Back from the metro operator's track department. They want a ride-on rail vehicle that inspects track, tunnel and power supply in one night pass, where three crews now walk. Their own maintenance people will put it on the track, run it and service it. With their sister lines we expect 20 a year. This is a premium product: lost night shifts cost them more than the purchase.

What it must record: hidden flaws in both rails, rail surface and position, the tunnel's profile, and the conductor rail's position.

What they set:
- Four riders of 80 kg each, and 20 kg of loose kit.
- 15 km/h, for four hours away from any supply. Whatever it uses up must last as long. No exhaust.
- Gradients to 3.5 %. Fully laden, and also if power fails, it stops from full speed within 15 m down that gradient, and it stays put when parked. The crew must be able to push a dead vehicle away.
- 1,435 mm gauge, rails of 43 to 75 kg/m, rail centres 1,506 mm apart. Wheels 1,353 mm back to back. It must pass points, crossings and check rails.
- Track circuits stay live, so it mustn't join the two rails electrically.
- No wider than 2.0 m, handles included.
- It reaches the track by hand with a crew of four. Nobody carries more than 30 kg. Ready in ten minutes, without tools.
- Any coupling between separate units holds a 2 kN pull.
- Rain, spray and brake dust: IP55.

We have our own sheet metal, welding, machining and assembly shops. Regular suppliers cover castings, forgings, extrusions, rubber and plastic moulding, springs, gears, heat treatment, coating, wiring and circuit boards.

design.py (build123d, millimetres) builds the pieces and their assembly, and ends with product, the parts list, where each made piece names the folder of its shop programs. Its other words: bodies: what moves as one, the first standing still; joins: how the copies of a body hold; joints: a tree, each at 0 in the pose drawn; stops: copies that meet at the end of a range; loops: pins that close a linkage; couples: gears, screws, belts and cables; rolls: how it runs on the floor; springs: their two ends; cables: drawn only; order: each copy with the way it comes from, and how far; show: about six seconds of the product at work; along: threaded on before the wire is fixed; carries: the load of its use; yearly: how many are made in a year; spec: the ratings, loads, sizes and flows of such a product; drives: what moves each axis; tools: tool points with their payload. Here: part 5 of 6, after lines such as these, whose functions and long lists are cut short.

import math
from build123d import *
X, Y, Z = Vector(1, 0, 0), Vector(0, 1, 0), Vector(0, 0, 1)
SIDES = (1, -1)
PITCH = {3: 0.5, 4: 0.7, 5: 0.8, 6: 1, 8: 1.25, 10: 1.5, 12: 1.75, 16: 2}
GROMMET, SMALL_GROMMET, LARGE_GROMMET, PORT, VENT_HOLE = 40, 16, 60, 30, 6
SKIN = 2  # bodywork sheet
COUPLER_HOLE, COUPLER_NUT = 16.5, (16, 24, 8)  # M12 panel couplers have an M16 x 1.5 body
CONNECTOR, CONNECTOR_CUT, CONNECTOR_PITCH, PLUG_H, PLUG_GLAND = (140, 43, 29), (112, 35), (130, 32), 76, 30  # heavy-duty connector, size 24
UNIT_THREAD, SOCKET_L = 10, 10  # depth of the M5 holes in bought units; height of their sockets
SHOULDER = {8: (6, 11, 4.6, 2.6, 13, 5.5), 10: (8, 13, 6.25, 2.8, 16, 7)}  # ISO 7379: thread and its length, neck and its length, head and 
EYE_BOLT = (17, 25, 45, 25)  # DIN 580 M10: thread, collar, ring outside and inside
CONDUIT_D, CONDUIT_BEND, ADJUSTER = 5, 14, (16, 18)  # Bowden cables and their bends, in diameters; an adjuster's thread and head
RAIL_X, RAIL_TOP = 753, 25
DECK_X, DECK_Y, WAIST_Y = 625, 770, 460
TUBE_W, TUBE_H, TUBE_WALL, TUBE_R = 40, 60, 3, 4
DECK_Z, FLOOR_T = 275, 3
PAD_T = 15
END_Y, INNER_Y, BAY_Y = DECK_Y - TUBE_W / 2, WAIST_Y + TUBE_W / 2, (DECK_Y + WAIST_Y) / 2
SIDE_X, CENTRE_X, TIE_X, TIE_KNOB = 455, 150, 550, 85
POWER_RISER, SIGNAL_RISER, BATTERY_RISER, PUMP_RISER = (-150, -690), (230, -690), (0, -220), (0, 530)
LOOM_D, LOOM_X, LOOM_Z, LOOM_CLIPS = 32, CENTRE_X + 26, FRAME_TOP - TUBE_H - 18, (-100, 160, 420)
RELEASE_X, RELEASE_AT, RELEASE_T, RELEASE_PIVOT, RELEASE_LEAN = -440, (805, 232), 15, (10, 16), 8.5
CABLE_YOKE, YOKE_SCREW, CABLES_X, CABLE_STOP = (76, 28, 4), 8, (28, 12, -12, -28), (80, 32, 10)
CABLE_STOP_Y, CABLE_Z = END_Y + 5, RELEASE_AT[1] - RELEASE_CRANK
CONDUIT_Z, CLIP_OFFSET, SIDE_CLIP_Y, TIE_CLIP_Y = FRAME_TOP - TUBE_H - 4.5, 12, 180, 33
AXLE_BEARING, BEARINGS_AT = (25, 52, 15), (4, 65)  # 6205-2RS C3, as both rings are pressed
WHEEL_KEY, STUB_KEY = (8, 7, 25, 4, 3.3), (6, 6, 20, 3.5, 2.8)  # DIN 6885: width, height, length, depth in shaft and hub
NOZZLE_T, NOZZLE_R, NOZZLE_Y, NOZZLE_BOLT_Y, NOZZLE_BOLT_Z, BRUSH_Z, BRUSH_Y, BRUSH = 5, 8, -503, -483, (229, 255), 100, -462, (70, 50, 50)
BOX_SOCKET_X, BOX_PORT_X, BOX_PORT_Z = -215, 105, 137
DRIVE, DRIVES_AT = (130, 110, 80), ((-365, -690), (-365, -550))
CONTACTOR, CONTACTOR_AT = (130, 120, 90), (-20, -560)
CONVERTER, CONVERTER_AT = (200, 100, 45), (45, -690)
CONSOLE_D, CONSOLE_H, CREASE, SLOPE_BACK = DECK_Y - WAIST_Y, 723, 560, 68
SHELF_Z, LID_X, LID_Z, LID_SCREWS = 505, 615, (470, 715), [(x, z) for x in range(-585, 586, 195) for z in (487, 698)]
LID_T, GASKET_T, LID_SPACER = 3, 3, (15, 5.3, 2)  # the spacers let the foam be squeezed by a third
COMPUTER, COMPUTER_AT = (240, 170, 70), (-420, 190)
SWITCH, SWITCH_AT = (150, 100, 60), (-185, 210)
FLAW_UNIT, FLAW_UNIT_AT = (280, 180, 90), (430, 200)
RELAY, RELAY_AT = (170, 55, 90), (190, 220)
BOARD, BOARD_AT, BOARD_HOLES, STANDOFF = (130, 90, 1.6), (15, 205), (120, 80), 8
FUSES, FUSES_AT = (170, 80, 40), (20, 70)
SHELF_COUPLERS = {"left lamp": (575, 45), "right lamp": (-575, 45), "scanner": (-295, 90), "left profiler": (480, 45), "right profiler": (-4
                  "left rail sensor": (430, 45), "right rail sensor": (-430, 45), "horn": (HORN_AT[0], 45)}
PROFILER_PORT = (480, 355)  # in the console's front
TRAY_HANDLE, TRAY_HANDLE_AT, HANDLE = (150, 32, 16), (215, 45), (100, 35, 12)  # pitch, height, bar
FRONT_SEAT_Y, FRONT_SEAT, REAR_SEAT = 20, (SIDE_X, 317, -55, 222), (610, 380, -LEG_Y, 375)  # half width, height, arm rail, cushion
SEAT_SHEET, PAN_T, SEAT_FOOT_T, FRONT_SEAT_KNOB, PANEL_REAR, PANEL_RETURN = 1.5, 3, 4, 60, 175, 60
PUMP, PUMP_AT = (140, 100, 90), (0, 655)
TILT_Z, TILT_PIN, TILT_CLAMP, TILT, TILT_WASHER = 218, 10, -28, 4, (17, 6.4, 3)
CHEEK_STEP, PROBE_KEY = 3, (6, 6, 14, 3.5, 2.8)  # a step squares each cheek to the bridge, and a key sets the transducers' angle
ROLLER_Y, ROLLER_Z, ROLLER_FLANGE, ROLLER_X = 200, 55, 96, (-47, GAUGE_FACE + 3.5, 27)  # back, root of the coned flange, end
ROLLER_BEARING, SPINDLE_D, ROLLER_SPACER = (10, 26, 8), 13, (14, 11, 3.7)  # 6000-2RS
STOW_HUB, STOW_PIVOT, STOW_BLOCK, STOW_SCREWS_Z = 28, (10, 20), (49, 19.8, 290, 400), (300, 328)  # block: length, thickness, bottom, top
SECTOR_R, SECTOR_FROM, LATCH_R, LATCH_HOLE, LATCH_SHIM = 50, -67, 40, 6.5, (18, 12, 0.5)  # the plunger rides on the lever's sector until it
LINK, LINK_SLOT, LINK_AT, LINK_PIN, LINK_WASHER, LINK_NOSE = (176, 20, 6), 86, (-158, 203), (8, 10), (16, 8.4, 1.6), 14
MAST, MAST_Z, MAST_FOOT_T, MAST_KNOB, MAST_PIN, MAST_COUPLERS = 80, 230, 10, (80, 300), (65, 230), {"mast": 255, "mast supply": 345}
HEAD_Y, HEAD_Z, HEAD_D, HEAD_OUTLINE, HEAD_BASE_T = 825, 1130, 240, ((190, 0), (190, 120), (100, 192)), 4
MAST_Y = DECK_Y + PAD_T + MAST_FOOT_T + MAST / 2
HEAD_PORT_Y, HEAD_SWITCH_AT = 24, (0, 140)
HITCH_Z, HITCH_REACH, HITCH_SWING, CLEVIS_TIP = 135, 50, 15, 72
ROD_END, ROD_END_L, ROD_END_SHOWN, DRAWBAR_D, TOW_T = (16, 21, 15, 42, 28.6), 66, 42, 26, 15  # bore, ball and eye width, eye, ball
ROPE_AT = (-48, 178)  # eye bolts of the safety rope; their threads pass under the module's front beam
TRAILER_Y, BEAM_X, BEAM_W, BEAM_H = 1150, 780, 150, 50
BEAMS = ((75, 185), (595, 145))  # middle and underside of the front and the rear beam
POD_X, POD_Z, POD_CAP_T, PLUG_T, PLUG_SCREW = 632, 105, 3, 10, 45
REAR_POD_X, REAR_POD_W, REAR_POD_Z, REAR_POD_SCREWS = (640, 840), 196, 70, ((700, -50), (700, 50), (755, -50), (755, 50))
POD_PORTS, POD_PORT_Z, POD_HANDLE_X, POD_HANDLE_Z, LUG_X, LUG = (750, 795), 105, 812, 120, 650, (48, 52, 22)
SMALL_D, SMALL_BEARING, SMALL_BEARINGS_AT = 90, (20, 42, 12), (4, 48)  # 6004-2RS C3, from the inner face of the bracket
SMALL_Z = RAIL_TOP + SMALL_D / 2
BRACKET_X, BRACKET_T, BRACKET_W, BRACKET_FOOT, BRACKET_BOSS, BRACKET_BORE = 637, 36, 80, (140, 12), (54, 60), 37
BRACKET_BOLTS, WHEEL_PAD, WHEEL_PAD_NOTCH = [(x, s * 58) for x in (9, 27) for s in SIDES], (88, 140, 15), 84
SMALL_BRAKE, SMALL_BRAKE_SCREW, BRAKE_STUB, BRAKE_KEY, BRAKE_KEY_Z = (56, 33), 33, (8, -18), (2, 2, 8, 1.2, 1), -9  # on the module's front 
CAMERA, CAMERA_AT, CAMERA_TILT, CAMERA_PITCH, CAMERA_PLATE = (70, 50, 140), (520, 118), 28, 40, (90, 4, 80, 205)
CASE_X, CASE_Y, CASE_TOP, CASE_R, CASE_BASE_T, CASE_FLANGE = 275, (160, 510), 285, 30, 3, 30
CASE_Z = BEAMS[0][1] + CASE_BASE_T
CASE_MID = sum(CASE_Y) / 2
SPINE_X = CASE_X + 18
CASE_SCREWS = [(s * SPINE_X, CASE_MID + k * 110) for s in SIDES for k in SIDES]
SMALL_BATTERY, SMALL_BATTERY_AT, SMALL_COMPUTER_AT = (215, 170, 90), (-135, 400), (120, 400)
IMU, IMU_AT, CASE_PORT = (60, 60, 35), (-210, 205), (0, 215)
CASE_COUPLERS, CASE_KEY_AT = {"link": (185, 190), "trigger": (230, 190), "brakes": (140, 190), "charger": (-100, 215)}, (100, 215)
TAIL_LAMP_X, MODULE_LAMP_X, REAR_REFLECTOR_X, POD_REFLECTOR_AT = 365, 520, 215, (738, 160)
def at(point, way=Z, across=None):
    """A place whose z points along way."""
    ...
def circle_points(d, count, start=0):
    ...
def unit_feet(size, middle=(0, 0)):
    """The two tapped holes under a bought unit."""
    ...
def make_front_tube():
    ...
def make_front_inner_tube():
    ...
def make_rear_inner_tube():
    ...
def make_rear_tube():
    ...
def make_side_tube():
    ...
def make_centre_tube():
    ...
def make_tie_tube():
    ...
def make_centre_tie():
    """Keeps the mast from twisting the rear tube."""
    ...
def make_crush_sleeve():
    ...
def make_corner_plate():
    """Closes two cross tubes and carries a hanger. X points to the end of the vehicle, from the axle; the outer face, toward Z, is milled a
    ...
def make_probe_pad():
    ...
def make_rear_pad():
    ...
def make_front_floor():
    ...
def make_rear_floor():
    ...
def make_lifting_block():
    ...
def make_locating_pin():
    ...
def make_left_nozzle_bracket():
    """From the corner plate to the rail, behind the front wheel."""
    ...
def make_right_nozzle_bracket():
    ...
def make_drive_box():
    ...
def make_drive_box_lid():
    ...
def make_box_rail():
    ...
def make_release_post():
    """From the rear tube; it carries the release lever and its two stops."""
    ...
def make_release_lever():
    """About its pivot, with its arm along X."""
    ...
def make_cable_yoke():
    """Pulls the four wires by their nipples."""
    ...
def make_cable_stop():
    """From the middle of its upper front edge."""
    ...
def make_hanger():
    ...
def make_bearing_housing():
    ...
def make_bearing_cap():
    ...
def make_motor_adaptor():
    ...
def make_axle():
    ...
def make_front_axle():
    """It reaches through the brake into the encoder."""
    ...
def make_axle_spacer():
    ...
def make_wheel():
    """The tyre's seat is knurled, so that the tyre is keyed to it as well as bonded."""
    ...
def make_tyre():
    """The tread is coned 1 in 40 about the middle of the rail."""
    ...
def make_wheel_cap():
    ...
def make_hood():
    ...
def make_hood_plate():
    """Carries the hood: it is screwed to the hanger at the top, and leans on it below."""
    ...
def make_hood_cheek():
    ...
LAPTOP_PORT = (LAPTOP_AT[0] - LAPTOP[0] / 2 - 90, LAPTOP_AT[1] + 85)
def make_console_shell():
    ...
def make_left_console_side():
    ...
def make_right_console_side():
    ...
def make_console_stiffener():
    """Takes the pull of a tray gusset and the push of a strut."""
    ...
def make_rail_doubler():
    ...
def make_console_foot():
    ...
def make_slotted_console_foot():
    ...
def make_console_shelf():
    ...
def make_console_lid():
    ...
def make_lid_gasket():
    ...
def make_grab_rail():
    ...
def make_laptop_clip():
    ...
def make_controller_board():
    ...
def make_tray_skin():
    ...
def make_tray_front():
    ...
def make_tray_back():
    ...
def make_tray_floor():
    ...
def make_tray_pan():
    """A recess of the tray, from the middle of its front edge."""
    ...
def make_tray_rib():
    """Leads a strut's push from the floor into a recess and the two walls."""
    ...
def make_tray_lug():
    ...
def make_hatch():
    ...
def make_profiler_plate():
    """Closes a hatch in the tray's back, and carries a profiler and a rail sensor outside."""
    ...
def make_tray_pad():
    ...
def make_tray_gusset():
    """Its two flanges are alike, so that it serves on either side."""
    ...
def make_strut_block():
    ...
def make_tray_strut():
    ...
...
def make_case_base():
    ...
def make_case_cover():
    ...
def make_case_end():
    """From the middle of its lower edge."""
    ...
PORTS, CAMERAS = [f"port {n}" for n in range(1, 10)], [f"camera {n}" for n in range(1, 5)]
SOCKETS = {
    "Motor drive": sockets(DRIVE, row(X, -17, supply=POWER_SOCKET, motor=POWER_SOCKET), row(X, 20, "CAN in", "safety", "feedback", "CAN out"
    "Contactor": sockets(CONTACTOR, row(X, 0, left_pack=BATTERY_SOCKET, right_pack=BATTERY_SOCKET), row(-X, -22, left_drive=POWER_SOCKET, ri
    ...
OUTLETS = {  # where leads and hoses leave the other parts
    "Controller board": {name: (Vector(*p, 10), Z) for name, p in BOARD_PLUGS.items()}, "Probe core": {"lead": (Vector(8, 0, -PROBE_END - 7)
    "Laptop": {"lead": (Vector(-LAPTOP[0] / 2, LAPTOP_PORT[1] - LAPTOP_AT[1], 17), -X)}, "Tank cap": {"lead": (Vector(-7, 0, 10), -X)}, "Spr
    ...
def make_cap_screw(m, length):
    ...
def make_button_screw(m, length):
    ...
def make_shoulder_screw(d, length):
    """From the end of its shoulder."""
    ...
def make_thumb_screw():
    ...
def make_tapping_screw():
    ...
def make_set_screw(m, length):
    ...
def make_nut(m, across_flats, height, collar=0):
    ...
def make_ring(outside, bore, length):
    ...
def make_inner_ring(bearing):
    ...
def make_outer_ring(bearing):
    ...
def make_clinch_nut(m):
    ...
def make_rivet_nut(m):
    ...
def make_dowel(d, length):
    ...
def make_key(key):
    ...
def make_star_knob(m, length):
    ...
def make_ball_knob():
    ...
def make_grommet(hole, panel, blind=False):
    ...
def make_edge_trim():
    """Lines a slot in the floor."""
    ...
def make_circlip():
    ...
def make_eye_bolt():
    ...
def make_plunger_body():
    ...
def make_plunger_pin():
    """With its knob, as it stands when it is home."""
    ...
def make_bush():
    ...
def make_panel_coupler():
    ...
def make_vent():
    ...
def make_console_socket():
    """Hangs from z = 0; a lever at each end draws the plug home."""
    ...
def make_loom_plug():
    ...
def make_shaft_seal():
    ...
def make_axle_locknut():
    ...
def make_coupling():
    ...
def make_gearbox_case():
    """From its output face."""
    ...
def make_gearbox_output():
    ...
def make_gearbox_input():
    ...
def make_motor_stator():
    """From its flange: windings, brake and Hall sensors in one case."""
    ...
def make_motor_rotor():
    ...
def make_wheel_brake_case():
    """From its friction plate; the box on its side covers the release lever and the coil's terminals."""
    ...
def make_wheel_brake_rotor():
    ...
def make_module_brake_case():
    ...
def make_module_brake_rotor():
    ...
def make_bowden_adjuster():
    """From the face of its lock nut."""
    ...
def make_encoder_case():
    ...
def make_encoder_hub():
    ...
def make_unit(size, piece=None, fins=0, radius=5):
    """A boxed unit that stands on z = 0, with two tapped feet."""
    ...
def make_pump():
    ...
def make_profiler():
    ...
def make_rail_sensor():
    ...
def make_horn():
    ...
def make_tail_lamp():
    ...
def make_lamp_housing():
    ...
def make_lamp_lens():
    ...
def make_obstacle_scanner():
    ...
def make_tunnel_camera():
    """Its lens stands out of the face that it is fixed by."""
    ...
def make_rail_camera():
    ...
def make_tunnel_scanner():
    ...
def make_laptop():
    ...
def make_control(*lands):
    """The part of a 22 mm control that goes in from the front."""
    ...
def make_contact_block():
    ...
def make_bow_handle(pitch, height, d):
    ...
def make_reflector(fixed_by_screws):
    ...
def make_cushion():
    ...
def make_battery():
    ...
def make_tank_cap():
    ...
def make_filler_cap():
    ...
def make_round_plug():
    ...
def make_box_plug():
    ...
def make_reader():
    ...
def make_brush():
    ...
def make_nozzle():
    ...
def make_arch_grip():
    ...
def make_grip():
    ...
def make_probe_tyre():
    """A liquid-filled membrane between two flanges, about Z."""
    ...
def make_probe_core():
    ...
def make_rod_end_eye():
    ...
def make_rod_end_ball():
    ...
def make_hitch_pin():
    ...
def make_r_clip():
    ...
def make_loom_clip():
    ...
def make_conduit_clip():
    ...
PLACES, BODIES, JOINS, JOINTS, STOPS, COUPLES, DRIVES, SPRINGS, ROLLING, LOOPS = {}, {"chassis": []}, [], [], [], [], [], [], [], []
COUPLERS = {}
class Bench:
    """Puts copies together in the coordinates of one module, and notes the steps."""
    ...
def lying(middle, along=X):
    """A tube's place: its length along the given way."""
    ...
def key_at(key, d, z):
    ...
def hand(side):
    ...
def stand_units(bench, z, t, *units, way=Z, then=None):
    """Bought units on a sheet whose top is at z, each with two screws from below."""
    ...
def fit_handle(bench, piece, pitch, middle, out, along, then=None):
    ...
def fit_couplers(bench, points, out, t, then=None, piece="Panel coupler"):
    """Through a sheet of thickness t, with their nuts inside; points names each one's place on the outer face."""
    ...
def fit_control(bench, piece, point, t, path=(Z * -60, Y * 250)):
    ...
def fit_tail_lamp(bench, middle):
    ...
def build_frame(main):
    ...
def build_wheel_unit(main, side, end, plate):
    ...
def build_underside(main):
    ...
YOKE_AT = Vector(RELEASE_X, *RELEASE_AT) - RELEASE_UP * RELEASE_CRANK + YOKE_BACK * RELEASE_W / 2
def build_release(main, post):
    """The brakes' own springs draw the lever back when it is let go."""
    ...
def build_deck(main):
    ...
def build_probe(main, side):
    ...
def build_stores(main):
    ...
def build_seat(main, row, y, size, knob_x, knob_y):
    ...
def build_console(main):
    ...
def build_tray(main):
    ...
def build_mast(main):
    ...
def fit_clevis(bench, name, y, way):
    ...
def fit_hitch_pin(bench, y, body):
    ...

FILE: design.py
def build_measuring_wheel(module, row, side, y, beam_z):
    spin, braked = f"{row.lower()} {hand(side)} measuring wheel", row == "Front"
    unit, rings = module.aside(at((side * BRACKET_X, y, SMALL_Z), X * side, Y * side)), (("Wheel bearing inner", spin), ("Wheel bearing outer", None))
    bracket = unit.put(row + " wheel bracket")
    outer = unit.unit(Pos(0, 0, SMALL_BEARINGS_AT[1]), Z, 30, *rings)
    axle = unit.put("Braked stub axle" if braked else "Stub axle", travel=100, body=spin, press=outer[0])
    inner = unit.unit(Pos(0, 0, SMALL_BEARINGS_AT[0]), -Z, 50, *rings)
    JOINS.extend([[outer[1], bracket, "press"], [inner[1], bracket, "press"], [inner[0], axle, "press"]])
    tread = unit.put("Measuring wheel", travel=110, body=spin, press=axle)
    for z, way in zip(CIRCLIPS_AT, (-Z, Z)):
        unit.put("Circlip", Pos(0, 0, z), way, 50, spin, snap=axle)
    JOINTS.append({"name": spin, "type": "hinge", "on": "rear module", "moves": spin, "at": module.point((side * RAIL_X, y, SMALL_Z)), "axis": [1, 0, 0]})
    ROLLING.append([spin, tread])
    if braked:
        unit.put("Key 2x2x8", key_at(BRAKE_KEY, BRAKE_STUB[0], BRAKE_KEY_Z), travel=20, body=spin, press=axle)
        JOINTS[-1]["holds_by"] = unit.unit(Location(), -Z, 40, ("Module brake case", None), ("Module brake rotor", spin))
        unit.fit("Button screw M5x12, thread lock", [(s * SMALL_BRAKE_SCREW, 0, -4) for s in SIDES], -Z, 60)
    module.take(spin + " unit", unit, -Z, 200)
    module.fit("Cap screw M8x25, thread lock", [(side * (BRACKET_X + x), y + k, beam_z - WHEEL_PAD[2] - BRACKET_FOOT[1]) for x, k in BRACKET_BOLTS], -Z, 150)

def build_rear_module(main):
    module = main.aside(Pos(0, TRAILER_Y, 0), "rear module")
    (front_y, front_z), (rear_y, rear_z) = BEAMS
    front = module.put("Front beam", lying((0, front_y, front_z + BEAM_H / 2)))
    spines = [module.put("Spine", lying((s * SPINE_X, SPINE_L / 2, front_z - TUBE_W / 2), Y), -Z, weld=front) for s in SIDES]
    rear = module.put("Rear beam", lying((0, rear_y, rear_z + BEAM_H / 2)), Y, weld=spines)
    module.put("Tow plate", way=-Y, weld=front)
    flat = module.aside()
    base = flat.put("Case base", Pos(0, 0, front_z), weld=spines)
    flat.fit("Clinch nut M6", [(*p, front_z) for p in CASE_SCREWS], -Z, press=base)
    module.take("case base", flat, Z, 100)
    faces = ((front_y + BEAM_W / 2, 1, front), (rear_y - BEAM_W / 2, -1, rear))
    for s in SIDES:
        for tube, (y, z) in zip((front, rear), BEAMS):
            module.put("Beam end", at((s * BEAM_X, y, z + BEAM_H / 2), X * s, Y * s), weld=tube)
            module.put("Wheel pad", lying((s * BRACKET_X, y, z), X * s), -Z, weld=tube)
        module.put("Front pod", lying((s * POD_X, front_y, POD_Z), X * s), -Z, weld=front)
        module.put("Lifting lug", Pos(s * LUG_X, front_y - BEAM_W / 4 - 10, front_z + BEAM_H), weld=front)
        for y, way, tube in faces:
            module.put("Camera plate", lying((s * CAMERA_AT[0], y + way * CAMERA_PLATE[1] / 2, CAMERA_AT[1]), X * s), Y * way, weld=tube)
    for s, spine in zip(SIDES, spines):
        module.put("Box tube plug", at((s * SPINE_X, 0, front_z - TUBE_W / 2), -Y, X), press=spine)
        for y, way, _ in faces:
            middle, view = Vector(s * CAMERA_AT[0], y, CAMERA_AT[1]), Vector(s * CAMERA_VIEW.X, 0, CAMERA_VIEW.Z)
            module.put("Rail camera", at(middle + Y * way * CAMERA_PLATE[1], Y * way, view), -Z, 120)
            module.fit("Button screw M5x10, thread lock", [middle + view * (k * CAMERA_PITCH / 2) for k in SIDES], Y * -way, 180)
        for row, (y, z) in zip(("Front", "Rear"), BEAMS):
            build_measuring_wheel(module, row, s, y, z)
        fit_tail_lamp(module, (s * MODULE_LAMP_X, rear_y + BEAM_W / 2, rear_z + BEAM_H / 2))
        module.put("Pod cap", at((s * BEAM_X, front_y, front_z + BEAM_H / 2), X * s, Y * s))
        module.fit("Button screw M5x10, thread lock", [(s * (BEAM_X + POD_CAP_T), front_y + k * PLUG_SCREW, front_z + BEAM_H / 2) for k in SIDES], X * s)
        pod, top = module.aside(Pos(0, rear_y, 0)), rear_z + BEAM_H
        shell = pod.put(hand(s).title() + " rear pod", Pos(0, 0, top))
        fit_handle(pod, "Black handle", HANDLE[0], (s * POD_HANDLE_X, 0, top + SKIN), Z, Y)
        fit_handle(pod, "Black handle", HANDLE[0], (s * REAR_POD_X[1], 0, POD_HANDLE_Z), X * s, Y)
        pod.fit("Blind grommet 30", [(s * x, -REAR_POD_W / 2, POD_PORT_Z) for x in POD_PORTS], -Y, snap=shell)
        pod.put("Red reflector", at((s * POD_REFLECTOR_AT[0], REAR_POD_W / 2, POD_REFLECTOR_AT[1]), Y, X), glue=shell)
        module.take(hand(s) + " rear pod", pod, Z)
        module.fit("Tapping screw", [(s * x, rear_y + y, top + SKIN) for x, y in REAR_POD_SCREWS], Z)
    module.fit("Grommet 40, 3 mm", [(*CASE_PORT, CASE_Z)], Z, snap=base)
    fit_couplers(module, {name: (*p, front_z) for name, p in CASE_COUPLERS.items()}, -Z, CASE_BASE_T)
    stand_units(module, CASE_Z, CASE_BASE_T, *[(piece, *unit) for piece, unit in zip(("Module battery", "Vision computer", "Inertial unit"), CASE_UNITS)])
    case = module.aside()
    cover = case.put("Case cover")
    ends = [case.put("Case end", lying((s * CASE_X, CASE_MID, CASE_Z), X * s), X * s, weld=cover) for s in SIDES]
    for s, end in zip(SIDES, ends):
        case.fit("Blind grommet 30", [(s * CASE_X, CASE_MID, CASE_TOP - 35)], X * s, snap=end)
    fit_control(case, "Key switch", (*CASE_KEY_AT, CASE_TOP), SKIN, [Z * -150])
    module.take("case", case, Z)
    module.fit("Button screw M6x12, thread lock", [(*p, CASE_Z + SKIN) for p in CASE_SCREWS], Z, 120)
    fit_clevis(module, "rear clevis", -TOW_T, -1)

    fit_clevis(main, "front clevis", DECK_Y + PAD_T, 1)
    bar = main.aside(body="drawbar")
    bar.put("Drawbar", at((0, HITCH_Y[0] + ROD_END_SHOWN, HITCH_Z), Y))
    for y, way, body in zip(HITCH_Y, SIDES, ("chassis", "rear module")):
        end = bar.aside()
        end.unit(lying((0, y, HITCH_Z), X * way), Y * -way, 60, ("Rod end eye", None), ("Rod end ball", body))
        end.fit("Jam nut M16", [(0, y + way * (ROD_END_SHOWN - 8), HITCH_Z)], Y * way)
        bar.take(body + " rod end", end, Y * -way, 60)
    main.take("drawbar", bar, Y, 100)
    fit_hitch_pin(main, HITCH_Y[0], "chassis")
    main.take("rear module", module, Y)
    fit_hitch_pin(main, HITCH_Y[1], "rear module")
    # The module stands on its own wheels, so both balls move together. Off the rails they swing further about their pins
    for name, on, y in zip(("drawbar", "rear module"), ("chassis", "drawbar"), HITCH_Y):
        main.joint(name, "ball", on, (0, y, HITCH_Z), Z, range={way: [-HITCH_SWING, HITCH_SWING] for way in ("tilt", "lean", "turn")}, holds_by="load")


def build():
    main = Bench()
    plates, post = build_frame(main)
    for side in SIDES:
        for end in (-1, 1):
            build_wheel_unit(main, side, end, plates[side, end])
    build_underside(main)
    build_release(main, post)
    build_deck(main)
    build_stores(main)
    build_seat(main, "Front", FRONT_SEAT_Y, FRONT_SEAT, SIDE_X, FRONT_SEAT_KNOB)
    build_seat(main, "Rear", BAY_Y, REAR_SEAT, TIE_X, TIE_KNOB)
    for side in SIDES:
        build_probe(main, side)
    build_console(main)
    build_tray(main)
    build_rear_module(main)
    build_mast(main)
    return main.steps


ORDER = build()


def copies(piece, part):
    return [place * part for place in PLACES[piece]]


# ---------------------------------------------------------------- cables and hoses

CABLES, to = [], dict


def plug(copy, socket="lead"):
    """The body of a copy, the mouth of one of its sockets, and the way that this points."""
    piece, number = copy.rsplit("-", 1)
    place = PLACES[piece][int(number) - 1]
    point, way, *_ = (SOCKETS.get(piece) or OUTLETS[piece])[socket]
    mouth = (place * Pos(point + way * SOCKET_L * (piece in SOCKETS))).position
    return next(body for body, names in BODIES.items() if copy in names), mouth, (place * Pos(way)).position - place.position


def unit_sockets(copy):
    return lambda socket: plug(copy, socket)


board, fuses, relay, computer, switch, flaw_unit, contactor, pump, vision = map(unit_sockets, (
    "Controller board-1", "Fuse block-1", "Safety relay-1", "Computer-1", "Network switch-1", "Ultrasonic unit-1", "Contactor-1", "Pump-1", "Vision computer-1"))


def cable(d, start, end, *moves, finish="black rubber", bend=3.5):
    """Runs from plug to plug. Each move sets some coordinates of the next corner (out: so far straight out of the plug), or names the
    two sides of a connector at which the cable parts. Corners are bent round, to so many diameters."""
    corners = [start[:2]]
    for k, move in enumerate(moves):
        if "parts" in move:
            cable(d, start, move["parts"][0], *moves[:k], finish=finish)
            return cable(d, move["parts"][1], end, *moves[k + 1:], finish=finish)
        body, last = corners[-1]
        corners.append((move.get("body", body), Vector(*[move.get(axis, v) for axis, v in zip("xyz", last)]) + start[2] * move.get("out", 0)))
    ahead = end[1] + end[2] * (corners[-1][1] - end[1]).dot(end[2])
    corners += [(end[0], ahead)] * ((ahead - corners[-1][1]).length > 1) + [end[:2]]
    runs = [b - a for (_, a), (_, b) in zip(corners, corners[1:])]
    needs = [0, *[bend * d * math.tan(math.radians(a.get_angle(b)) / 2) for a, b in zip(runs, runs[1:])], 0]
    shares = [min(1, 0.98 * run.length / max(a + b, 1)) for run, a, b in zip(runs, needs, needs[1:])]
    through = [start]
    for k, (body, corner) in enumerate(corners[1:-1]):
        back, ways = needs[k + 1] * min(shares[k:k + 2]), [run.normalized() for run in runs[k:k + 2]]
        through += [(body, corner + way * side * back, way) for side, way in zip((-1, 1), ways[:1 + (back > 0.5)])]
    through.append((*end[:2], -end[2]))
    CABLES.append({"d": d, "finish": finish, "through": [[body, [round(v, 1) for v in p], [round(v, 3) for v in way]] for body, p, way in through]})


def ahead_of(end, reach):
    """The corner so far straight in front of a plug."""
    body, mouth, way = end
    return to(zip("xyz", mouth + way * reach), body=body)


def lane(middle, k, count, spread=10):
    """The place of cable k in a bundle of count."""
    return [m + v for m, v in zip(middle, circle_points(2 * spread, count)[k])]


def rise(riser, k, count, z, spread=10):
    x, y = lane(riser, k, count, spread)
    return to(x=x, y=y), to(z=z)


def coupled(name, inward=True):
    return to(parts=[plug(COUPLERS[name], side) for side in ("outside", "inside")][::1 if inward else -1])


def into_console(riser, k, count, z, spread=10):
    """Up through the floor, and through the connector under the console's shelf."""
    x, y = lane(riser, k, count, spread)
    shelf = DECK_Z + SHELF_Z - SKIN
    return to(x=x, y=y), to(parts=[("chassis", Vector(x, y, shelf - CONNECTOR[2] - PLUG_H - PLUG_GLAND), -Z), ("chassis", Vector(x, y, shelf), Z)]), to(z=z)


def loom(side, k, count=9, spread=11):
    """Forward through the clips under a centre tube."""
    x, z = lane((side * LOOM_X, LOOM_Z), k, count, spread)
    return to(x=x, y=LOOM_CLIPS[-1] + 50, z=z), to(y=LOOM_CLIPS[0] - 40)


def into_case(k, z):
    """Up through the grommet under the rear module's case."""
    return rise((CASE_PORT[0], TRAILER_Y + CASE_PORT[1]), k, 6, z)


def lay_drive_cables():
    """48 V from the batteries through the contactors to the drives, the motors and the converter; the stop circuit to contactors and drives."""
    for n, s in enumerate(SIDES):
        drive, motor = unit_sockets(f"Motor drive-{n + 1}"), unit_sockets(f"Motor stator-{n + 1}")
        cable(12, plug(f"Battery pack-{n + 1}", hand(-s)), contactor(hand(s) + "_pack"), to(out=45), to(x=s * 7, y=BATTERY_RISER[1], z=DECK_Z + 70), to(z=BOX_PORT_Z),
              to(x=BOX_PORT_X + s * 7, y=-400), to(y=-475), to(y=contactor(hand(s) + "_pack")[1].Y, z=contactor(hand(s) + "_pack")[1].Z), finish="orange rubber")
        cable(10, drive("supply"), contactor(hand(s) + "_drive"), to(out=30), to(x=BOX_SOCKET_X, z=118), ahead_of(contactor(hand(s) + "_drive"), 55), finish="orange rubber")
        for socket, d, k, spread, port in (("motor", 12, 3 * n, 9, (s * 7, 0)), ("feedback", 6, 1 + 3 * n, 12, (0, s * 11))):
            x, z = BOX_SOCKET_X + port[0], BOX_PORT_Z + port[1]
            sides = [("chassis", Vector(x, CONNECTOR[2] + PLUG_H + PLUG_GLAND - WAIST_Y, z), Y), ("chassis", Vector(x, -WAIST_Y, z), -Y)]
            cable(d, motor(socket), drive(socket), to(x=s * (215 + d)), to(y=555 - d, z=165 - 2 * d * n), *[to(x=-LOOM_X + 10)] * (s > 0), *loom(-1, k, 6, spread),
                  to(x=x, y=-260, z=z), to(parts=sides), to(y=-475), to(y=drive(socket)[1].Y, z=drive(socket)[1].Z),
                  finish="orange rubber" if socket == "motor" else "black rubber")
        cable(6, drive("safety"), relay(hand(s) + " drive"), to(out=90 + 20 * n), *into_console(POWER_RISER, 2 - n, 6, 915 + 12 * n, 11))
    cable(5, plug("Motor drive-1", "CAN in"), board("drives"), to(out=60), *into_console(POWER_RISER, 4, 6, 900, 11))
    cable(5, plug("Motor drive-1", "CAN out"), plug("Motor drive-2", "CAN in"), to(out=40))
    cable(8, contactor("converter"), plug("DC converter-1", "supply"), to(out=30), to(y=-640), finish="orange rubber")
    cable(8, plug("DC converter-1", "output"), fuses("supply"), to(out=35), *into_console(POWER_RISER, 0, 1, 875, 0))
    cable(5, contactor("coils"), relay("contactors"), to(out=44), *into_console(POWER_RISER, 0, 6, 940, 11))


def lay_console_cables():
    for name, end, z in (("computer", computer("supply"), 885), ("switch", switch("supply"), 865), ("ultrasonic", flaw_unit("supply"), 870)):
        cable(6, fuses(name), end, to(z=z), to(x=end[1].X, y=-725 if name == "ultrasonic" else -665 if name == "switch" else -735))
    cable(6, fuses("board"), board("supply"), to(z=855))
    cable(6, fuses("relay"), relay("supply"), to(z=910))
    cable(6, plug("Laptop-1"), computer("laptop"), to(out=25), to(x=LAPTOP_PORT[0] + 35, z=DECK_Z + CONSOLE_H + 40), to(x=LAPTOP_PORT[0]), coupled("laptop"),
          to(z=900), to(y=-715, z=870))
    cable(6, computer("network"), switch("port 6"), to(y=-705))
    cable(5, computer("CAN"), board("computer"), to(y=-700), to(z=935))
    cable(6, flaw_unit("network"), switch("port 9"), to(y=-750), to(x=-100), ahead_of(switch("port 9"), 40))
    cable(5, board("ultrasonic"), flaw_unit("trigger"), to(z=890), to(y=-620), to(x=flaw_unit("trigger")[1].X, y=-715))
    for control, end, z in (("Push button contacts-2", board("button"), 905), ("Stop button contacts-2", relay("front stop"), 915),
                            ("Key switch contacts-1", relay("key"), 930), ("Push button contacts-1", relay("reset"), 915)):
        cable(5, plug(control), end, to(z=z))
    cable(5, plug("Drive lever contacts-1", "hold"), relay("lever"), to(z=925))
    cable(5, plug("Drive lever contacts-1", "speed"), board("lever"), to(z=920), to(x=board("lever")[1].X, y=board("lever")[1].Y, z=850))
    cable(6, plug("Obstacle scanner-1"), switch("port 2"), to(y=SHELF_COUPLERS["scanner"][1] - DECK_Y), coupled("scanner"), to(z=850), to(x=-225, y=-660))
    cable(5, fuses("horn"), plug("Push button contacts-3"), to(z=890))
    cable(5, plug("Horn-1"), plug("Push button contacts-3", "load"), to(y=SHELF_COUPLERS["horn"][1] - DECK_Y), coupled("horn"), to(z=925))
    for n, s in enumerate(SIDES):
        cable(6, plug(f"Third rail profiler-{n + 1}"), switch(("port 5", "port 1")[n]), to(out=45), to(x=s * PROFILER_PORT[0], z=DECK_Z + PROFILER_PORT[1]), to(y=-725),
              coupled(hand(s) + " profiler"), to(z=895 - 20 * n), to(x=-133 - 104 * n, y=-660))
        cable(6, plug(f"Rail sensor-{n + 1}"), switch(("port 4", "port 3")[n]), to(out=18), to(x=s * 550, z=DECK_Z + PROFILER_PORT[1] - 45), to(x=s * (PROFILER_PORT[0] - 9), z=DECK_Z + PROFILER_PORT[1] - 6),
              to(y=-735), to(x=s * SHELF_COUPLERS["left rail sensor"][0], y=-725, z=DECK_Z + PROFILER_PORT[1] + 40), coupled(hand(s) + " rail sensor"), to(z=908 - 20 * n), to(x=-159 - 26 * n, y=-680))
        cable(5, plug(f"Lamp housing-{n + 1}"), board(hand(s) + " lamp"), to(y=-725), coupled(hand(s) + " lamp"), to(z=900))


def lay_signal_cables():
    """Everything under the floor comes up through one grommet and one connector into the console."""
    def up(k, z, count=10, spread=13):
        return to(x=lane(SIGNAL_RISER, k, count, spread)[0], y=-WAIST_Y - 60), *into_console(SIGNAL_RISER, k, count, z, spread)

    cable(5, plug("Encoder case-1"), board("left encoder"), to(z=LOOM_Z), *into_console(SIGNAL_RISER, 8, 10, 895, 13))
    cable(5, plug("Encoder case-2"), board("right encoder"), to(z=LOOM_Z), to(x=-515), to(y=-440), to(x=SIGNAL_RISER[0]), *up(5, 905))
    for n, s in enumerate(SIDES):
        cable(5, plug(f"Wheel brake case-{n + 1}"), relay(hand(s) + " brake"), to(out=35), to(z=LOOM_Z - 8), *[to(x=-530, y=-448), to(x=SIGNAL_RISER[0])] * n, *up(1 + n, 925 + 10 * n, 5, 6))
        cable(7, plug(f"Probe core-{n + 1}"), flaw_unit(hand(s) + "_probe"), to(y=s * 85), to(z=185), to(x=s * 585, y=s * 85, z=160, body=hand(s) + " probe centring"),
              to(x=s * 520, z=165 + 5 * s, body="chassis"), to(x=290 + 10 * s), *up(n, 825 + 20 * n), to(x=330, y=-735))
    cable(5, plug("RFID reader-1"), computer("serial"), to(x=205), *up(6, 945), to(x=computer("serial")[1].X, y=-710))
    cable(5, pump("supply"), board("pump"), *rise(PUMP_RISER, 3, 4, LOOM_Z, 9), to(x=LOOM_X), *loom(1, 0), *up(2, 875))
    cable(5, plug("Stop button contacts-1"), relay("rear stop"), to(z=480), *rise(PUMP_RISER, 1, 4, LOOM_Z + 8, 9), to(x=LOOM_X), *loom(1, 1), *up(3, 910))
    for n, (name, socket) in enumerate((("mast", "port 3"), ("mast supply", "supply"))):
        down = (to(out=20), to(x=14 * n - 7, y=HEAD_Y + HEAD_PORT_Y), to(z=HEAD_Z - 100), to(x=12 * n - 24, y=MAST_Y, z=MAST_COUPLERS[name] + 60), to(z=MAST_COUPLERS[name]),
                coupled(name, False), to(x=LOOM_X - 7 + 14 * n), to(z=LOOM_Z + 4), *loom(1, 2 + n))
        if n:
            cable(7, plug("Network switch-2", socket), fuses("mast"), *down, *up(9, 865))
        else:
            cable(7, plug("Network switch-2", socket), switch("port 8"), *down, *up(0, 915, 5, 6), to(x=switch("port 8")[1].X, y=-665))
    cable(5, plug("Tail lamp-1", "in"), fuses("tail lamps"), to(out=25), to(x=LOOM_X + 25), *loom(1, 7), *up(3, 890, 5, 6))
    cable(5, plug("Tail lamp-1", "out"), plug("Tail lamp-2", "in"), to(out=34), to(x=300, y=END_Y), to(x=-300), to(x=plug("Tail lamp-2", "in")[1].X, y=plug("Tail lamp-2", "in")[1].Y))
    inside = lambda socket: (vision(socket), to(out=25), to(y=TRAILER_Y + 240, z=CASE_Z + 65))
    brakes = (plug("Module brake case-1", "in"), to(out=30), to(x=380, y=TRAILER_Y + 110, z=110), *into_case(4, CASE_Z + 65), to(x=60, y=TRAILER_Y + CASE_COUPLERS["brakes"][1]))
    for n, (name, (start, *first), end, riser) in enumerate((("link", inside("network"), switch("port 7"), (4, 935)), ("trigger", inside("trigger"), board("rear module"), (7, 885)),
                                                             ("brakes", brakes, relay("module brakes"), (4, 945, 5, 6)))):
        (x, y), beside = CASE_COUPLERS[name], 110 + 12 * n
        cable(6, start, end, *first, to(x=x, y=TRAILER_Y + y), coupled(name, False), to(z=140), to(x=beside, y=TRAILER_Y),
              to(x=30 + 12 * n, y=sum(HITCH_Y) / 2, z=80, body="drawbar"), to(x=beside, y=DECK_Y + 30, z=180, body="chassis"), *loom(1, 4 + n), *up(*riser), *[to(x=end[1].X, y=-655)] * (n == 0))


def lay_module_cables():
    head, battery = unit_sockets("Network switch-2"), unit_sockets("Module battery-1")
    for n, port in enumerate(("port 5", "port 1", "port 9", "port 6")):
        cable(5, plug(f"Tunnel camera-{n + 1}"), head(port), to(out=20), to(y=HEAD_Y + 45, z=HEAD_Z + 62))
        cable(5, plug(f"Rail camera-{n + 1}"), vision(CAMERAS[n]), to(out=15), to(x=math.copysign(380, 1.5 - n), z=125), *into_case(n, CASE_Z + 35 + 10 * n),
              to(x=30, y=TRAILER_Y + 255), ahead_of(vision(CAMERAS[n]), 25 + 7 * n))
    cable(6, plug("Tunnel scanner-1"), head("port 7"), to(out=80), to(y=HEAD_Y + 45))
    cable(6, battery("output"), vision("supply"), to(out=45))
    cable(5, plug("Tail lamp-3", "in"), battery("lamps"), to(out=25), to(x=60), *into_case(5, CASE_Z + 30), ahead_of(battery("lamps"), 25))
    cable(5, plug("Tail lamp-3", "out"), plug("Tail lamp-4", "in"), to(out=35))
    cable(5, plug("Module brake case-1", "out"), plug("Module brake case-2", "in"), to(out=30), to(x=SPINE_X + 60, z=135), to(x=-SPINE_X - 60), to(x=-BRACKET_X + 75, z=plug("Module brake case-2", "in")[1].Z))
    cable(6, battery("charger"), plug(COUPLERS["charger"], "inside"), to(out=40), to(y=TRAILER_Y + CASE_COUPLERS["charger"][1], z=CASE_Z + 65))
    cable(5, plug("Key switch contacts-2"), battery("remote switch"), to(z=CASE_Z + 15), to(y=TRAILER_Y + 250), to(x=-100), ahead_of(battery("remote switch"), 40))
    cable(5, plug("Inertial unit-1"), vision("inertial unit"), to(out=20), to(x=-110, y=TRAILER_Y + 180), ahead_of(vision("inertial unit"), 125))


def lay_release_cables():
    """A Bowden cable from each brake to the release lever, and a wire rope beside the drawbar. The rope is bought with a 350 kg snap hook at each end, as leads are with their plugs."""
    across = [BAY_Y + s * (TIE_CLIP_Y + CLIP_OFFSET) for s in SIDES]
    along = lambda s: (to(y=-490), to(x=s * (SIDE_X - CLIP_OFFSET), y=-350, z=CONDUIT_Z))
    routes = (("Motor stator-1", to(x=410), to(y=END_Y - 15, z=CONDUIT_Z), to(x=230, y=across[0]), to(x=RELEASE_X + 200), to(x=RELEASE_X + CABLES_X[0], z=CABLE_Z + 8)),
              ("Wheel brake case-1", *along(1), to(y=across[1]), to(x=RELEASE_X + CABLES_X[1]), to(y=across[0])),
              ("Wheel brake case-2", *along(-1), to(y=WAIST_Y), to(x=RELEASE_X + CABLES_X[2], y=across[1])),
              ("Motor stator-2", to(x=-380), to(x=RELEASE_X + CABLES_X[3], y=across[1], z=CABLE_Z)))
    for n, (x, (brake, *moves)) in enumerate(zip(CABLES_X, routes)):
        adjuster, nipple = unit_sockets(f"Bowden adjuster-{n + 1}"), YOKE_AT + X * x
        cable(CONDUIT_D, plug(brake, "release"), adjuster("conduit"), *moves, to(y=CABLE_STOP_Y - 45, z=CABLE_Z), finish="black plastic", bend=CONDUIT_BEND)
        cable(1.5, adjuster("wire"), ("brake release", nipple, (adjuster("wire")[1] - nipple).normalized()), finish="stainless steel")
    (x, z), reach = ROPE_AT, EYE_BOLT[2]
    cable(4, ("chassis", Vector(x, DECK_Y + PAD_T + reach, z), Y), ("rear module", Vector(x, TRAILER_Y - TOW_T - reach, z), -Y),
          to(out=20), to(x=x - 20, y=sum(HITCH_Y) / 2, z=z - 70, body="drawbar"), to(x=x, y=TRAILER_Y - TOW_T - reach - 20, z=z, body="rear module"), finish="stainless steel", bend=10)


def lay_hoses():
    """Couplant from each tank through its own head of the pump to its nozzle."""
    for n, s in enumerate(SIDES):
        cable(8, plug(f"Tank cap-{n + 1}"), pump(hand(s) + " tank"), to(x=s * 50), to(z=520), to(x=0, y=PUMP_AT[1] - s * 13, z=430), finish="white plastic")
        cable(8, pump(hand(s) + " nozzle"), plug(f"Spray nozzle-{n + 1}"), to(out=9), *rise(PUMP_RISER, 2 * n, 4, LOOM_Z - 10, 9), to(x=s * LOOM_X), *loom(s, *((8,) if s > 0 else (2, 6))),
              to(y=-300, z=LOOM_Z), to(x=s * 560), to(y=-430), to(x=s * (DECK_X + 35)), to(y=NOZZLE_Y + 10), to(x=s * (RAIL_X - 25), z=215))


lay_drive_cables()
lay_console_cables()
lay_signal_cables()
lay_module_cables()
lay_release_cables()
lay_hoses()


if __name__ == "__main__":
    assembly = Compound(children=[
        *copies("Front tube", make_front_tube()),  # Front tube
        *copies("Front inner tube", make_front_inner_tube()),  # Front inner tube
        *copies("Rear inner tube", make_rear_inner_tube()),  # Rear inner tube
        *copies("Rear tube", make_rear_tube()),  # Rear tube
        *copies("Side tube", make_side_tube()),  # Side tube
        *copies("Centre tube", make_centre_tube()),  # Centre tube
        *copies("Tie tube", make_tie_tube()),  # Tie tube
        *copies("Centre tie", make_centre_tie()),  # Centre tie
        *copies("Box rail", make_box_rail()),  # Box rail
        *copies("Crush sleeve", make_crush_sleeve()),  # Crush sleeve
        *copies("Corner plate", make_corner_plate()),  # Corner plate
        *copies("Probe pad", make_probe_pad()),  # Probe pad
        *copies("Rear pad", make_rear_pad()),  # Rear pad
        *copies("Release post", make_release_post()),  # Release post
        *copies("Cable stop", make_cable_stop()),  # Cable stop
        *copies("Release lever", make_release_lever()),  # Release lever
        *copies("Cable yoke", make_cable_yoke()),  # Cable yoke
        *copies("Lifting block", make_lifting_block()),  # Lifting block
        *copies("Front floor", make_front_floor()),  # Front floor
        *copies("Rear floor", make_rear_floor()),  # Rear floor
        *copies("Drive box", make_drive_box()),  # Drive box
        *copies("Drive box lid", make_drive_box_lid()),  # Drive box lid
        *copies("Left nozzle bracket", make_left_nozzle_bracket()),  # Left nozzle bracket
        *copies("Right nozzle bracket", make_right_nozzle_bracket()),  # Right nozzle bracket
        *copies("Locating pin", make_locating_pin()),  # Locating pin
        *copies("Hanger", make_hanger()),  # Hanger
        *copies("Bearing housing", make_bearing_housing()),  # Bearing housing
        *copies("Bearing cap", make_bearing_cap()),  # Bearing cap
        *copies("Motor adaptor", make_motor_adaptor()),  # Motor adaptor
        *copies("Axle", make_axle()),  # Axle
        *copies("Front axle", make_front_axle()),  # Front axle
        *copies("Axle spacer", make_axle_spacer()),  # Axle spacer
        *copies("Wheel", make_wheel()),  # Wheel
        *copies("Tyre", make_tyre()),  # Tyre
        *copies("Wheel cap", make_wheel_cap()),  # Wheel cap
        *copies("Hood", make_hood()),  # Hood
        *copies("Hood plate", make_hood_plate()),  # Hood plate
        *copies("Hood cheek", make_hood_cheek()),  # Hood cheek
        *copies("Console shell", make_console_shell()),  # Console shell
        *copies("Left console side", make_left_console_side()),  # Left console side
        *copies("Right console side", make_right_console_side()),  # Right console side
        *copies("Console foot", make_console_foot()),  # Console foot
        *copies("Slotted console foot", make_slotted_console_foot()),  # Slotted console foot
        *copies("Console shelf", make_console_shelf()),  # Console shelf
        *copies("Console lid", make_console_lid()),  # Console lid
        *copies("Console stiffener", make_console_stiffener()),  # Console stiffener
        *copies("Rail doubler", make_rail_doubler()),  # Rail doubler
        *copies("Grab rail", make_grab_rail()),  # Grab rail
        *copies("Laptop clip", make_laptop_clip()),  # Laptop clip
        *copies("Controller board", make_controller_board()),  # Controller board
        *copies("Tray skin", make_tray_skin()),  # Tray skin
        *copies("Tray front", make_tray_front()),  # Tray front
        *copies("Tray back", make_tray_back()),  # Tray back
        *copies("Tray floor", make_tray_floor()),  # Tray floor
        *copies("Tray pan", make_tray_pan()),  # Tray pan
        *copies("Tray rib", make_tray_rib()),  # Tray rib
        *copies("Tray lug", make_tray_lug()),  # Tray lug
        *copies("Hatch", make_hatch()),  # Hatch
        *copies("Tray gusset", make_tray_gusset()),  # Tray gusset
        *copies("Profiler plate", make_profiler_plate()),  # Profiler plate
        *copies("Tray pad", make_tray_pad()),  # Tray pad
        *copies("Strut block", make_strut_block()),  # Strut block
        *copies("Tray strut", make_tray_strut()),  # Tray strut
        *copies("Front seat ring", make_front_seat_ring()),  # Front seat ring
        *copies("Rear seat ring", make_rear_seat_ring()),  # Rear seat ring
        *copies("Front seat leg", make_front_seat_leg()),  # Front seat leg
        *copies("Rear seat leg", make_rear_seat_leg()),  # Rear seat leg
        *copies("Seat rung", make_seat_rung()),  # Seat rung
        *copies("Arm rail", make_arm_rail()),  # Arm rail
        *copies("Front seat pan", make_front_seat_pan()),  # Front seat pan
        *copies("Rear seat pan", make_rear_seat_pan()),  # Rear seat pan
        *copies("Front seat foot", make_front_seat_foot()),  # Front seat foot
        *copies("Rear seat foot", make_rear_seat_foot()),  # Rear seat foot
        *copies("Seat side", make_seat_side()),  # Seat side
        *copies("Seat lug", make_seat_lug()),  # Seat lug
        *copies("Tank base", make_tank_base()),  # Tank base
        *copies("Tank top", make_tank_top()),  # Tank top
        *copies("Tank wall", make_tank_wall()),  # Tank wall
        *copies("Tank rear wall", make_tank_rear_wall()),  # Tank rear wall
        *copies("Filler pipe", make_filler_pipe()),  # Filler pipe
        *copies("Tank neck", make_tank_neck()),  # Tank neck
        *copies("Probe inner plate", make_probe_inner_plate()),  # Probe inner plate
        *copies("Probe arch", make_probe_arch()),  # Probe arch
        *copies("Probe arm", make_probe_arm()),  # Probe arm
        *copies("Probe roof", make_probe_roof()),  # Probe roof
        *copies("Handle pocket", make_handle_pocket()),  # Handle pocket
        *copies("Centring shaft", make_centring_shaft()),  # Centring shaft
        *copies("Lift rod", make_lift_rod()),  # Lift rod
        *copies("Roller spindle", make_roller_spindle()),  # Roller spindle
        *copies("Roller spacer", make_roller_spacer()),  # Roller spacer
        *copies("Stop ring", make_stop_ring()),  # Stop ring
        *copies("Lid gasket", make_lid_gasket()),  # Lid gasket
        *copies("Spring guide", make_spring_guide()),  # Spring guide
        *copies("Centring spring", make_centring_spring()),  # Centring spring
        *copies("Lift spring", make_lift_spring()),  # Lift spring
        *copies("Carriage plate", make_carriage_plate()),  # Carriage plate
        *copies("Slide block", make_slide_block()),  # Slide block
        *copies("Rod yoke", make_rod_yoke()),  # Rod yoke
        *copies("Stow block", make_stow_block()),  # Stow block
        *copies("Stow lever", make_stow_lever()),  # Stow lever
        *copies("Stow link", make_stow_link()),  # Stow link
        *copies("Left guide shoe", make_left_guide_shoe()),  # Left guide shoe
        *copies("Right guide shoe", make_right_guide_shoe()),  # Right guide shoe
        *copies("Lift block", make_lift_block()),  # Lift block
        *copies("Lift arm", make_lift_arm()),  # Lift arm
        *copies("Fork bridge", make_fork_bridge()),  # Fork bridge
        *copies("Fork cheek", make_fork_cheek()),  # Fork cheek
        *copies("Roller fork", make_roller_fork()),  # Roller fork
        *copies("Guide roller", make_guide_roller()),  # Guide roller
        *copies("Mast foot", make_mast_foot()),  # Mast foot
        *copies("Mast post", make_mast_post()),  # Mast post
        *copies("Mast stay", make_mast_stay()),  # Mast stay
        *copies("Head base", make_head_base()),  # Head base
        *copies("Head shell", make_head_shell()),  # Head shell

        *copies("Head front", make_head_front()),  # Head front
        *copies("Head back", make_head_back()),  # Head back
        *copies("Clevis", make_clevis()),  # Clevis
        *copies("Clevis boss", make_clevis_boss()),  # Clevis boss
        *copies("Drawbar", make_drawbar()),  # Drawbar
        *copies("Tow plate", make_tow_plate()),  # Tow plate
        *copies("Front beam", make_front_beam()),  # Front beam
        *copies("Rear beam", make_rear_beam()),  # Rear beam
        *copies("Spine", make_spine()),  # Spine
        *copies("Beam end", make_beam_end()),  # Beam end
        *copies("Wheel pad", make_wheel_pad()),  # Wheel pad
        *copies("Lifting lug", make_lifting_lug()),  # Lifting lug
        *copies("Front pod", make_front_pod()),  # Front pod
        *copies("Left rear pod", make_left_rear_pod()),  # Left rear pod
        *copies("Right rear pod", make_right_rear_pod()),  # Right rear pod
        *copies("Camera plate", make_camera_plate()),  # Camera plate
        *copies("Case base", make_case_base()),  # Case base
        *copies("Case cover", make_case_cover()),  # Case cover
        *copies("Case end", make_case_end()),  # Case end
        *copies("Pod cap", make_pod_cap()),  # Pod cap
        *copies("Front wheel bracket", make_front_wheel_bracket()),  # Front wheel bracket
        *copies("Rear wheel bracket", make_rear_wheel_bracket()),  # Rear wheel bracket
        *copies("Measuring wheel", make_measuring_wheel()),  # Measuring wheel
        *copies("Stub axle", make_stub_axle()),  # Stub axle
        *copies("Braked stub axle", make_braked_stub_axle()),  # Braked stub axle
        *copies("Cap screw M6x20, thread lock", make_cap_screw(6, 20)),  # Cap screw M6x20, thread lock
        *copies("Cap screw M6x25, thread lock", make_cap_screw(6, 25)),  # Cap screw M6x25, thread lock
        *copies("Cap screw M6x50, thread lock", make_cap_screw(6, 50)),  # Cap screw M6x50, thread lock
        *copies("Cap screw M8x20, thread lock", make_cap_screw(8, 20)),  # Cap screw M8x20, thread lock
        *copies("Cap screw M8x25, thread lock", make_cap_screw(8, 25)),  # Cap screw M8x25, thread lock
        *copies("Cap screw M8x40", make_cap_screw(8, 40)),  # Cap screw M8x40
        *copies("Cap screw M8x50, thread lock", make_cap_screw(8, 50)),  # Cap screw M8x50, thread lock
        *copies("Cap screw M8x80", make_cap_screw(8, 80)),  # Cap screw M8x80
        *copies("Cap screw M10x25, thread lock", make_cap_screw(10, 25)),  # Cap screw M10x25, thread lock
        *copies("Button screw M4x10, thread lock", make_button_screw(4, 10)),  # Button screw M4x10, thread lock
        *copies("Button screw M5x10, thread lock", make_button_screw(5, 10)),  # Button screw M5x10, thread lock
        *copies("Button screw M5x12, thread lock", make_button_screw(5, 12)),  # Button screw M5x12, thread lock
        *copies("Button screw M6x12, thread lock", make_button_screw(6, 12)),  # Button screw M6x12, thread lock
        *copies("Shoulder screw 8x10, thread lock", make_shoulder_screw(*LINK_PIN)),  # Shoulder screw 8x10, thread lock
        *copies("Shoulder screw 10x16, thread lock", make_shoulder_screw(*RELEASE_PIVOT)),  # Shoulder screw 10x16, thread lock
        *copies("Shoulder screw 10x20, thread lock", make_shoulder_screw(*STOW_PIVOT)),  # Shoulder screw 10x20, thread lock
        *copies("Board screw", make_button_screw(3, 6)),  # Board screw
        *copies("Tapping screw", make_tapping_screw()),  # Tapping screw
        *copies("Lock nut M8", make_nut(8, 13, 6.8, 2.4)),  # Lock nut M8
        *copies("Wheel nut", make_nut(20, 30, 18, 6)),  # Wheel nut
        *copies("Probe nut", make_nut(20, 30, 10)),  # Probe nut
        *copies("Jam nut M16", make_nut(16, 24, 8)),  # Jam nut M16
        *copies("Wheel washer", make_ring(37, 21, 3)),  # Wheel washer
        *copies("Clamp washer", make_ring(*TILT_WASHER)),  # Clamp washer
        *copies("Link washer", make_ring(*LINK_WASHER)),  # Link washer
        *copies("Shim washer", make_ring(*LATCH_SHIM)),  # Shim washer
        *copies("Lid spacer", make_ring(*LID_SPACER)),  # Lid spacer
        *copies("Panel nut", make_nut(*COUPLER_NUT)),  # Panel nut
        *copies("Clinch nut M4", make_clinch_nut(4)),  # Clinch nut M4
        *copies("Clinch nut M5", make_clinch_nut(5)),  # Clinch nut M5
        *copies("Clinch nut M6", make_clinch_nut(6)),  # Clinch nut M6
        *copies("Standoff M3x8", make_ring(4.2, 3, STANDOFF)),  # Standoff M3x8
        *copies("Dowel 8x24", make_dowel(8, 24)),  # Dowel 8x24
        *copies("Tilt pin", make_dowel(TILT_PIN, 90)),  # Tilt pin
        *copies("Circlip", make_circlip()),  # Circlip
        *copies("Eye bolt", make_eye_bolt()),  # Eye bolt
        *copies("Axle bearing inner", make_inner_ring(AXLE_BEARING)),  # Axle bearing inner
        *copies("Axle bearing outer", make_outer_ring(AXLE_BEARING)),  # Axle bearing outer
        *copies("Roller bearing inner", make_inner_ring(ROLLER_BEARING)),  # Roller bearing inner
        *copies("Roller bearing outer", make_outer_ring(ROLLER_BEARING)),  # Roller bearing outer
        *copies("Wheel bearing inner", make_inner_ring(SMALL_BEARING)),  # Wheel bearing inner
        *copies("Wheel bearing outer", make_outer_ring(SMALL_BEARING)),  # Wheel bearing outer
        *copies("Rivet nut M8", make_rivet_nut(8)),  # Rivet nut M8
        *copies("Rivet nut M6", make_rivet_nut(6)),  # Rivet nut M6
        *copies("Hand screw", make_star_knob(8, 25)),  # Hand screw
        *copies("Black hand screw M8", make_star_knob(8, 25)),  # Black hand screw M8
        *copies("Black hand screw M6", make_star_knob(6, 12)),  # Black hand screw M6
        *copies("Drive box hand screw", make_star_knob(6, 16)),  # Drive box hand screw
        *copies("Thumb screw", make_thumb_screw()),  # Thumb screw
        *copies("Ball knob", make_ball_knob()),  # Ball knob
        *copies("Index plunger body", make_plunger_body()),  # Index plunger body
        *copies("Index plunger pin", make_plunger_pin()),  # Index plunger pin
        *copies("Bowden adjuster", make_bowden_adjuster()),  # Bowden adjuster
        *copies("Key 8x7x25", make_key(WHEEL_KEY)),  # Key 8x7x25
        *copies("Key 6x6x20", make_key(STUB_KEY)),  # Key 6x6x20
        *copies("Key 6x6x14", make_key(PROBE_KEY)),  # Key 6x6x14
        *copies("Key 2x2x8", make_key(BRAKE_KEY)),  # Key 2x2x8
        *copies("Shaft seal", make_shaft_seal()),  # Shaft seal
        *copies("Axle locknut", make_axle_locknut()),  # Axle locknut
        *copies("Ball bush", make_bush()),  # Ball bush
        *copies("Panel coupler", make_panel_coupler()),  # Panel coupler
        *copies("Vent", make_vent()),  # Vent
        *copies("Console socket", make_console_socket()),  # Console socket
        *copies("Drive box socket", make_console_socket()),  # Drive box socket
        *copies("Loom plug", make_loom_plug()),  # Loom plug
        *copies("Grommet 40", make_grommet(GROMMET, SKIN)),  # Grommet 40
        *copies("Grommet 40, 3 mm", make_grommet(GROMMET, 3)),  # Grommet 40, 3 mm
        *copies("Grommet 60, 3 mm", make_grommet(LARGE_GROMMET, FLOOR_T)),  # Grommet 60, 3 mm
        *copies("Edge trim", make_edge_trim()),  # Edge trim
        *copies("Blind grommet 30", make_grommet(PORT, SKIN, True)),  # Blind grommet 30
        *copies("Blind grommet 30, 3 mm", make_grommet(PORT, 3, True)),  # Blind grommet 30, 3 mm
        *copies("Blind grommet 16, 3 mm", make_grommet(SMALL_GROMMET, 3, True)),  # Blind grommet 16, 3 mm
        *copies("Jaw coupling", make_coupling()),  # Jaw coupling
        *copies("Gearbox case", make_gearbox_case()),  # Gearbox case
        *copies("Gearbox output", make_gearbox_output()),  # Gearbox output
        *copies("Gearbox input", make_gearbox_input()),  # Gearbox input
        *copies("Motor stator", make_motor_stator()),  # Motor stator
        *copies("Motor rotor", make_motor_rotor()),  # Motor rotor
        *copies("Wheel brake case", make_wheel_brake_case()),  # Wheel brake case
        *copies("Wheel brake rotor", make_wheel_brake_rotor()),  # Wheel brake rotor
        *copies("Module brake case", make_module_brake_case()),  # Module brake case
        *copies("Module brake rotor", make_module_brake_rotor()),  # Module brake rotor
        *copies("Encoder case", make_encoder_case()),  # Encoder case
        *copies("Encoder hub", make_encoder_hub()),  # Encoder hub
        *copies("Motor drive", make_unit(DRIVE, "Motor drive", fins=8)),  # Motor drive
        *copies("Contactor", make_unit(CONTACTOR, "Contactor")),  # Contactor
        *copies("DC converter", make_unit(CONVERTER, "DC converter", fins=10)),  # DC converter
        *copies("Computer", make_unit(COMPUTER, "Computer", fins=12)),  # Computer
        *copies("Vision computer", make_unit(COMPUTER, "Vision computer", fins=12)),  # Vision computer
        *copies("Network switch", make_unit(SWITCH, "Network switch")),  # Network switch
        *copies("Ultrasonic unit", make_unit(FLAW_UNIT, "Ultrasonic unit", fins=12)),  # Ultrasonic unit
        *copies("Safety relay", make_unit(RELAY, "Safety relay")),  # Safety relay
        *copies("Third rail profiler", make_profiler()),  # Third rail profiler
        *copies("Rail sensor", make_rail_sensor()),  # Rail sensor
        *copies("Pump", make_pump()),  # Pump
        *copies("Module battery", make_unit(SMALL_BATTERY, "Module battery")),  # Module battery
        *copies("Inertial unit", make_unit(IMU, "Inertial unit")),  # Inertial unit
        *copies("RFID reader", make_reader()),  # RFID reader
        *copies("Battery pack", make_battery()),  # Battery pack
        *copies("Lamp housing", make_lamp_housing()),  # Lamp housing
        *copies("Lamp lens", make_lamp_lens()),  # Lamp lens
        *copies("Tail lamp", make_tail_lamp()),  # Tail lamp
        *copies("Horn", make_horn()),  # Horn
        *copies("Obstacle scanner", make_obstacle_scanner()),  # Obstacle scanner
        *copies("Tunnel scanner", make_tunnel_scanner()),  # Tunnel scanner
        *copies("Tunnel camera", make_tunnel_camera()),  # Tunnel camera
        *copies("Rail camera", make_rail_camera()),  # Rail camera
        *copies("Laptop", make_laptop()),  # Laptop
        *copies("Stop button", make_control((29, 11), (18, 20), (40, 39))),  # Stop button
        *copies("Stop button contacts", make_contact_block()),  # Stop button contacts
        *copies("Drive lever", make_control((36, 8), (24, 24), (10, 42), (22, 68))),  # Drive lever
        *copies("Drive lever contacts", make_contact_block()),  # Drive lever contacts
        *copies("Key switch", make_control((29, 12))),  # Key switch
        *copies("Key switch contacts", make_contact_block()),  # Key switch contacts
        *copies("Push button", make_control((29, 10), (22, 13))),  # Push button
        *copies("Push button contacts", make_contact_block()),  # Push button contacts
        *copies("Bright handle", make_bow_handle(*TRAY_HANDLE)),  # Bright handle
        *copies("Black handle", make_bow_handle(*HANDLE)),  # Black handle
        *copies("Lifting grip", make_grip()),  # Lifting grip
        *copies("Arch grip", make_arch_grip()),  # Arch grip
        *copies("Red reflector", make_reflector(False)),  # Red reflector
        *copies("White reflector", make_reflector(True)),  # White reflector
        *copies("Cushion", make_cushion()),  # Cushion
        *copies("Tank cap", make_tank_cap()),  # Tank cap
        *copies("Filler cap", make_filler_cap()),  # Filler cap
        *copies("Round tube plug", make_round_plug()),  # Round tube plug
        *copies("Box tube plug", make_box_plug()),  # Box tube plug
        *copies("Rail brush", make_brush()),  # Rail brush
        *copies("Spray nozzle", make_nozzle()),  # Spray nozzle
        *copies("Probe core", make_probe_core()),  # Probe core
        *copies("Probe tyre", make_probe_tyre()),  # Probe tyre
        *copies("Rod end eye", make_rod_end_eye()),  # Rod end eye
        *copies("Rod end ball", make_rod_end_ball()),  # Rod end ball
        *copies("Hitch pin", make_hitch_pin()),  # Hitch pin
        *copies("R-clip", make_r_clip()),  # R-clip
        *copies("Loom clip", make_loom_clip()),  # Loom clip
        *copies("Conduit clip", make_conduit_clip()),  # Conduit clip
        *copies("Fuse block", make_unit(FUSES, "Fuse block")),  # Fuse block
        *copies("Set screw M6x12, thread lock", make_set_screw(6, 12)),  # Set screw M6x12, thread lock
        *copies("Set screw M4x8, thread lock", make_set_screw(4, 8)),  # Set screw M4x8, thread lock
    ])


# ---------------------------------------------------------------- the product

AL6061, AL5052, STEEL, STAINLESS, ACETAL = "aluminium 6061-T6", "aluminium 5052-H32", "mild steel S235", "stainless steel 303", "acetal (POM)"
YELLOW, GOLD, GREY, BLACK, BRIGHT = "#e3dc3c paint", "#e6cf1e paint", "#9c9894 paint", "black paint", "aluminium"


def made(folder, material, finish, threads=None):
    return {"folder": folder, "material": material, "finish": finish, **({"threads": threads} if threads else {})}


def bought(name, finish, grams, threads=None, **more):
    return {"bought": name, "finish": finish, "grams": grams, **({"threads": threads} if threads else {}), **more}


def thread(male, d, start, end, pitch=None):
    return [{"male": male, "d": d, "pitch": pitch or PITCH[d], "from": list(start), "to": list(end)}]


def threads(m, points, depth):
    return [t for x, y, z in points for t in thread(False, m, (x, y, z), (x, y, z + depth))]


def feet(size):
    return threads(5, [(*p, 0) for p in unit_feet(size)], UNIT_THREAD)


def shoulder_thread(d):
    m, length, _, neck, *_ = SHOULDER[d]
    return thread(True, m, (0, 0, -neck), (0, 0, -length))


def probes(**axes):
    joint = lambda axis: {"tilt": "fork.turn", "trim": "fork.slide"}.get(axis, axis.replace("_", " "))
    return {f"{hand(s)} probe {joint(axis)}": value for s in SIDES for axis, value in axes.items()}


def stowing(path):
    return [{"move": probes(stow=lever, centring=carriage, lift=leg), "seconds": 0.2} for lever, carriage, leg in path]


RUN = 1000
ROLLER_TURN = math.degrees(2 * RUN / ROLLER_FLANGE)
RIDER_KG = 80

product = {
    "name": "Ride-on rail track inspection robot vehicle",
    "yearly": 20,
    "pieces": {
        "Front tube": made("front_tube", AL6061, YELLOW),
        "Front inner tube": made("front_inner_tube", AL6061, YELLOW),
        "Rear inner tube": made("rear_inner_tube", AL6061, YELLOW),
        "Rear tube": made("rear_tube", AL6061, YELLOW),
        "Side tube": made("side_tube", AL6061, YELLOW),
        "Centre tube": made("centre_tube", AL6061, YELLOW),
        "Tie tube": made("tie_tube", AL6061, YELLOW),
        "Centre tie": made("centre_tie", AL6061, YELLOW),
        "Box rail": made("box_rail", AL6061, YELLOW),
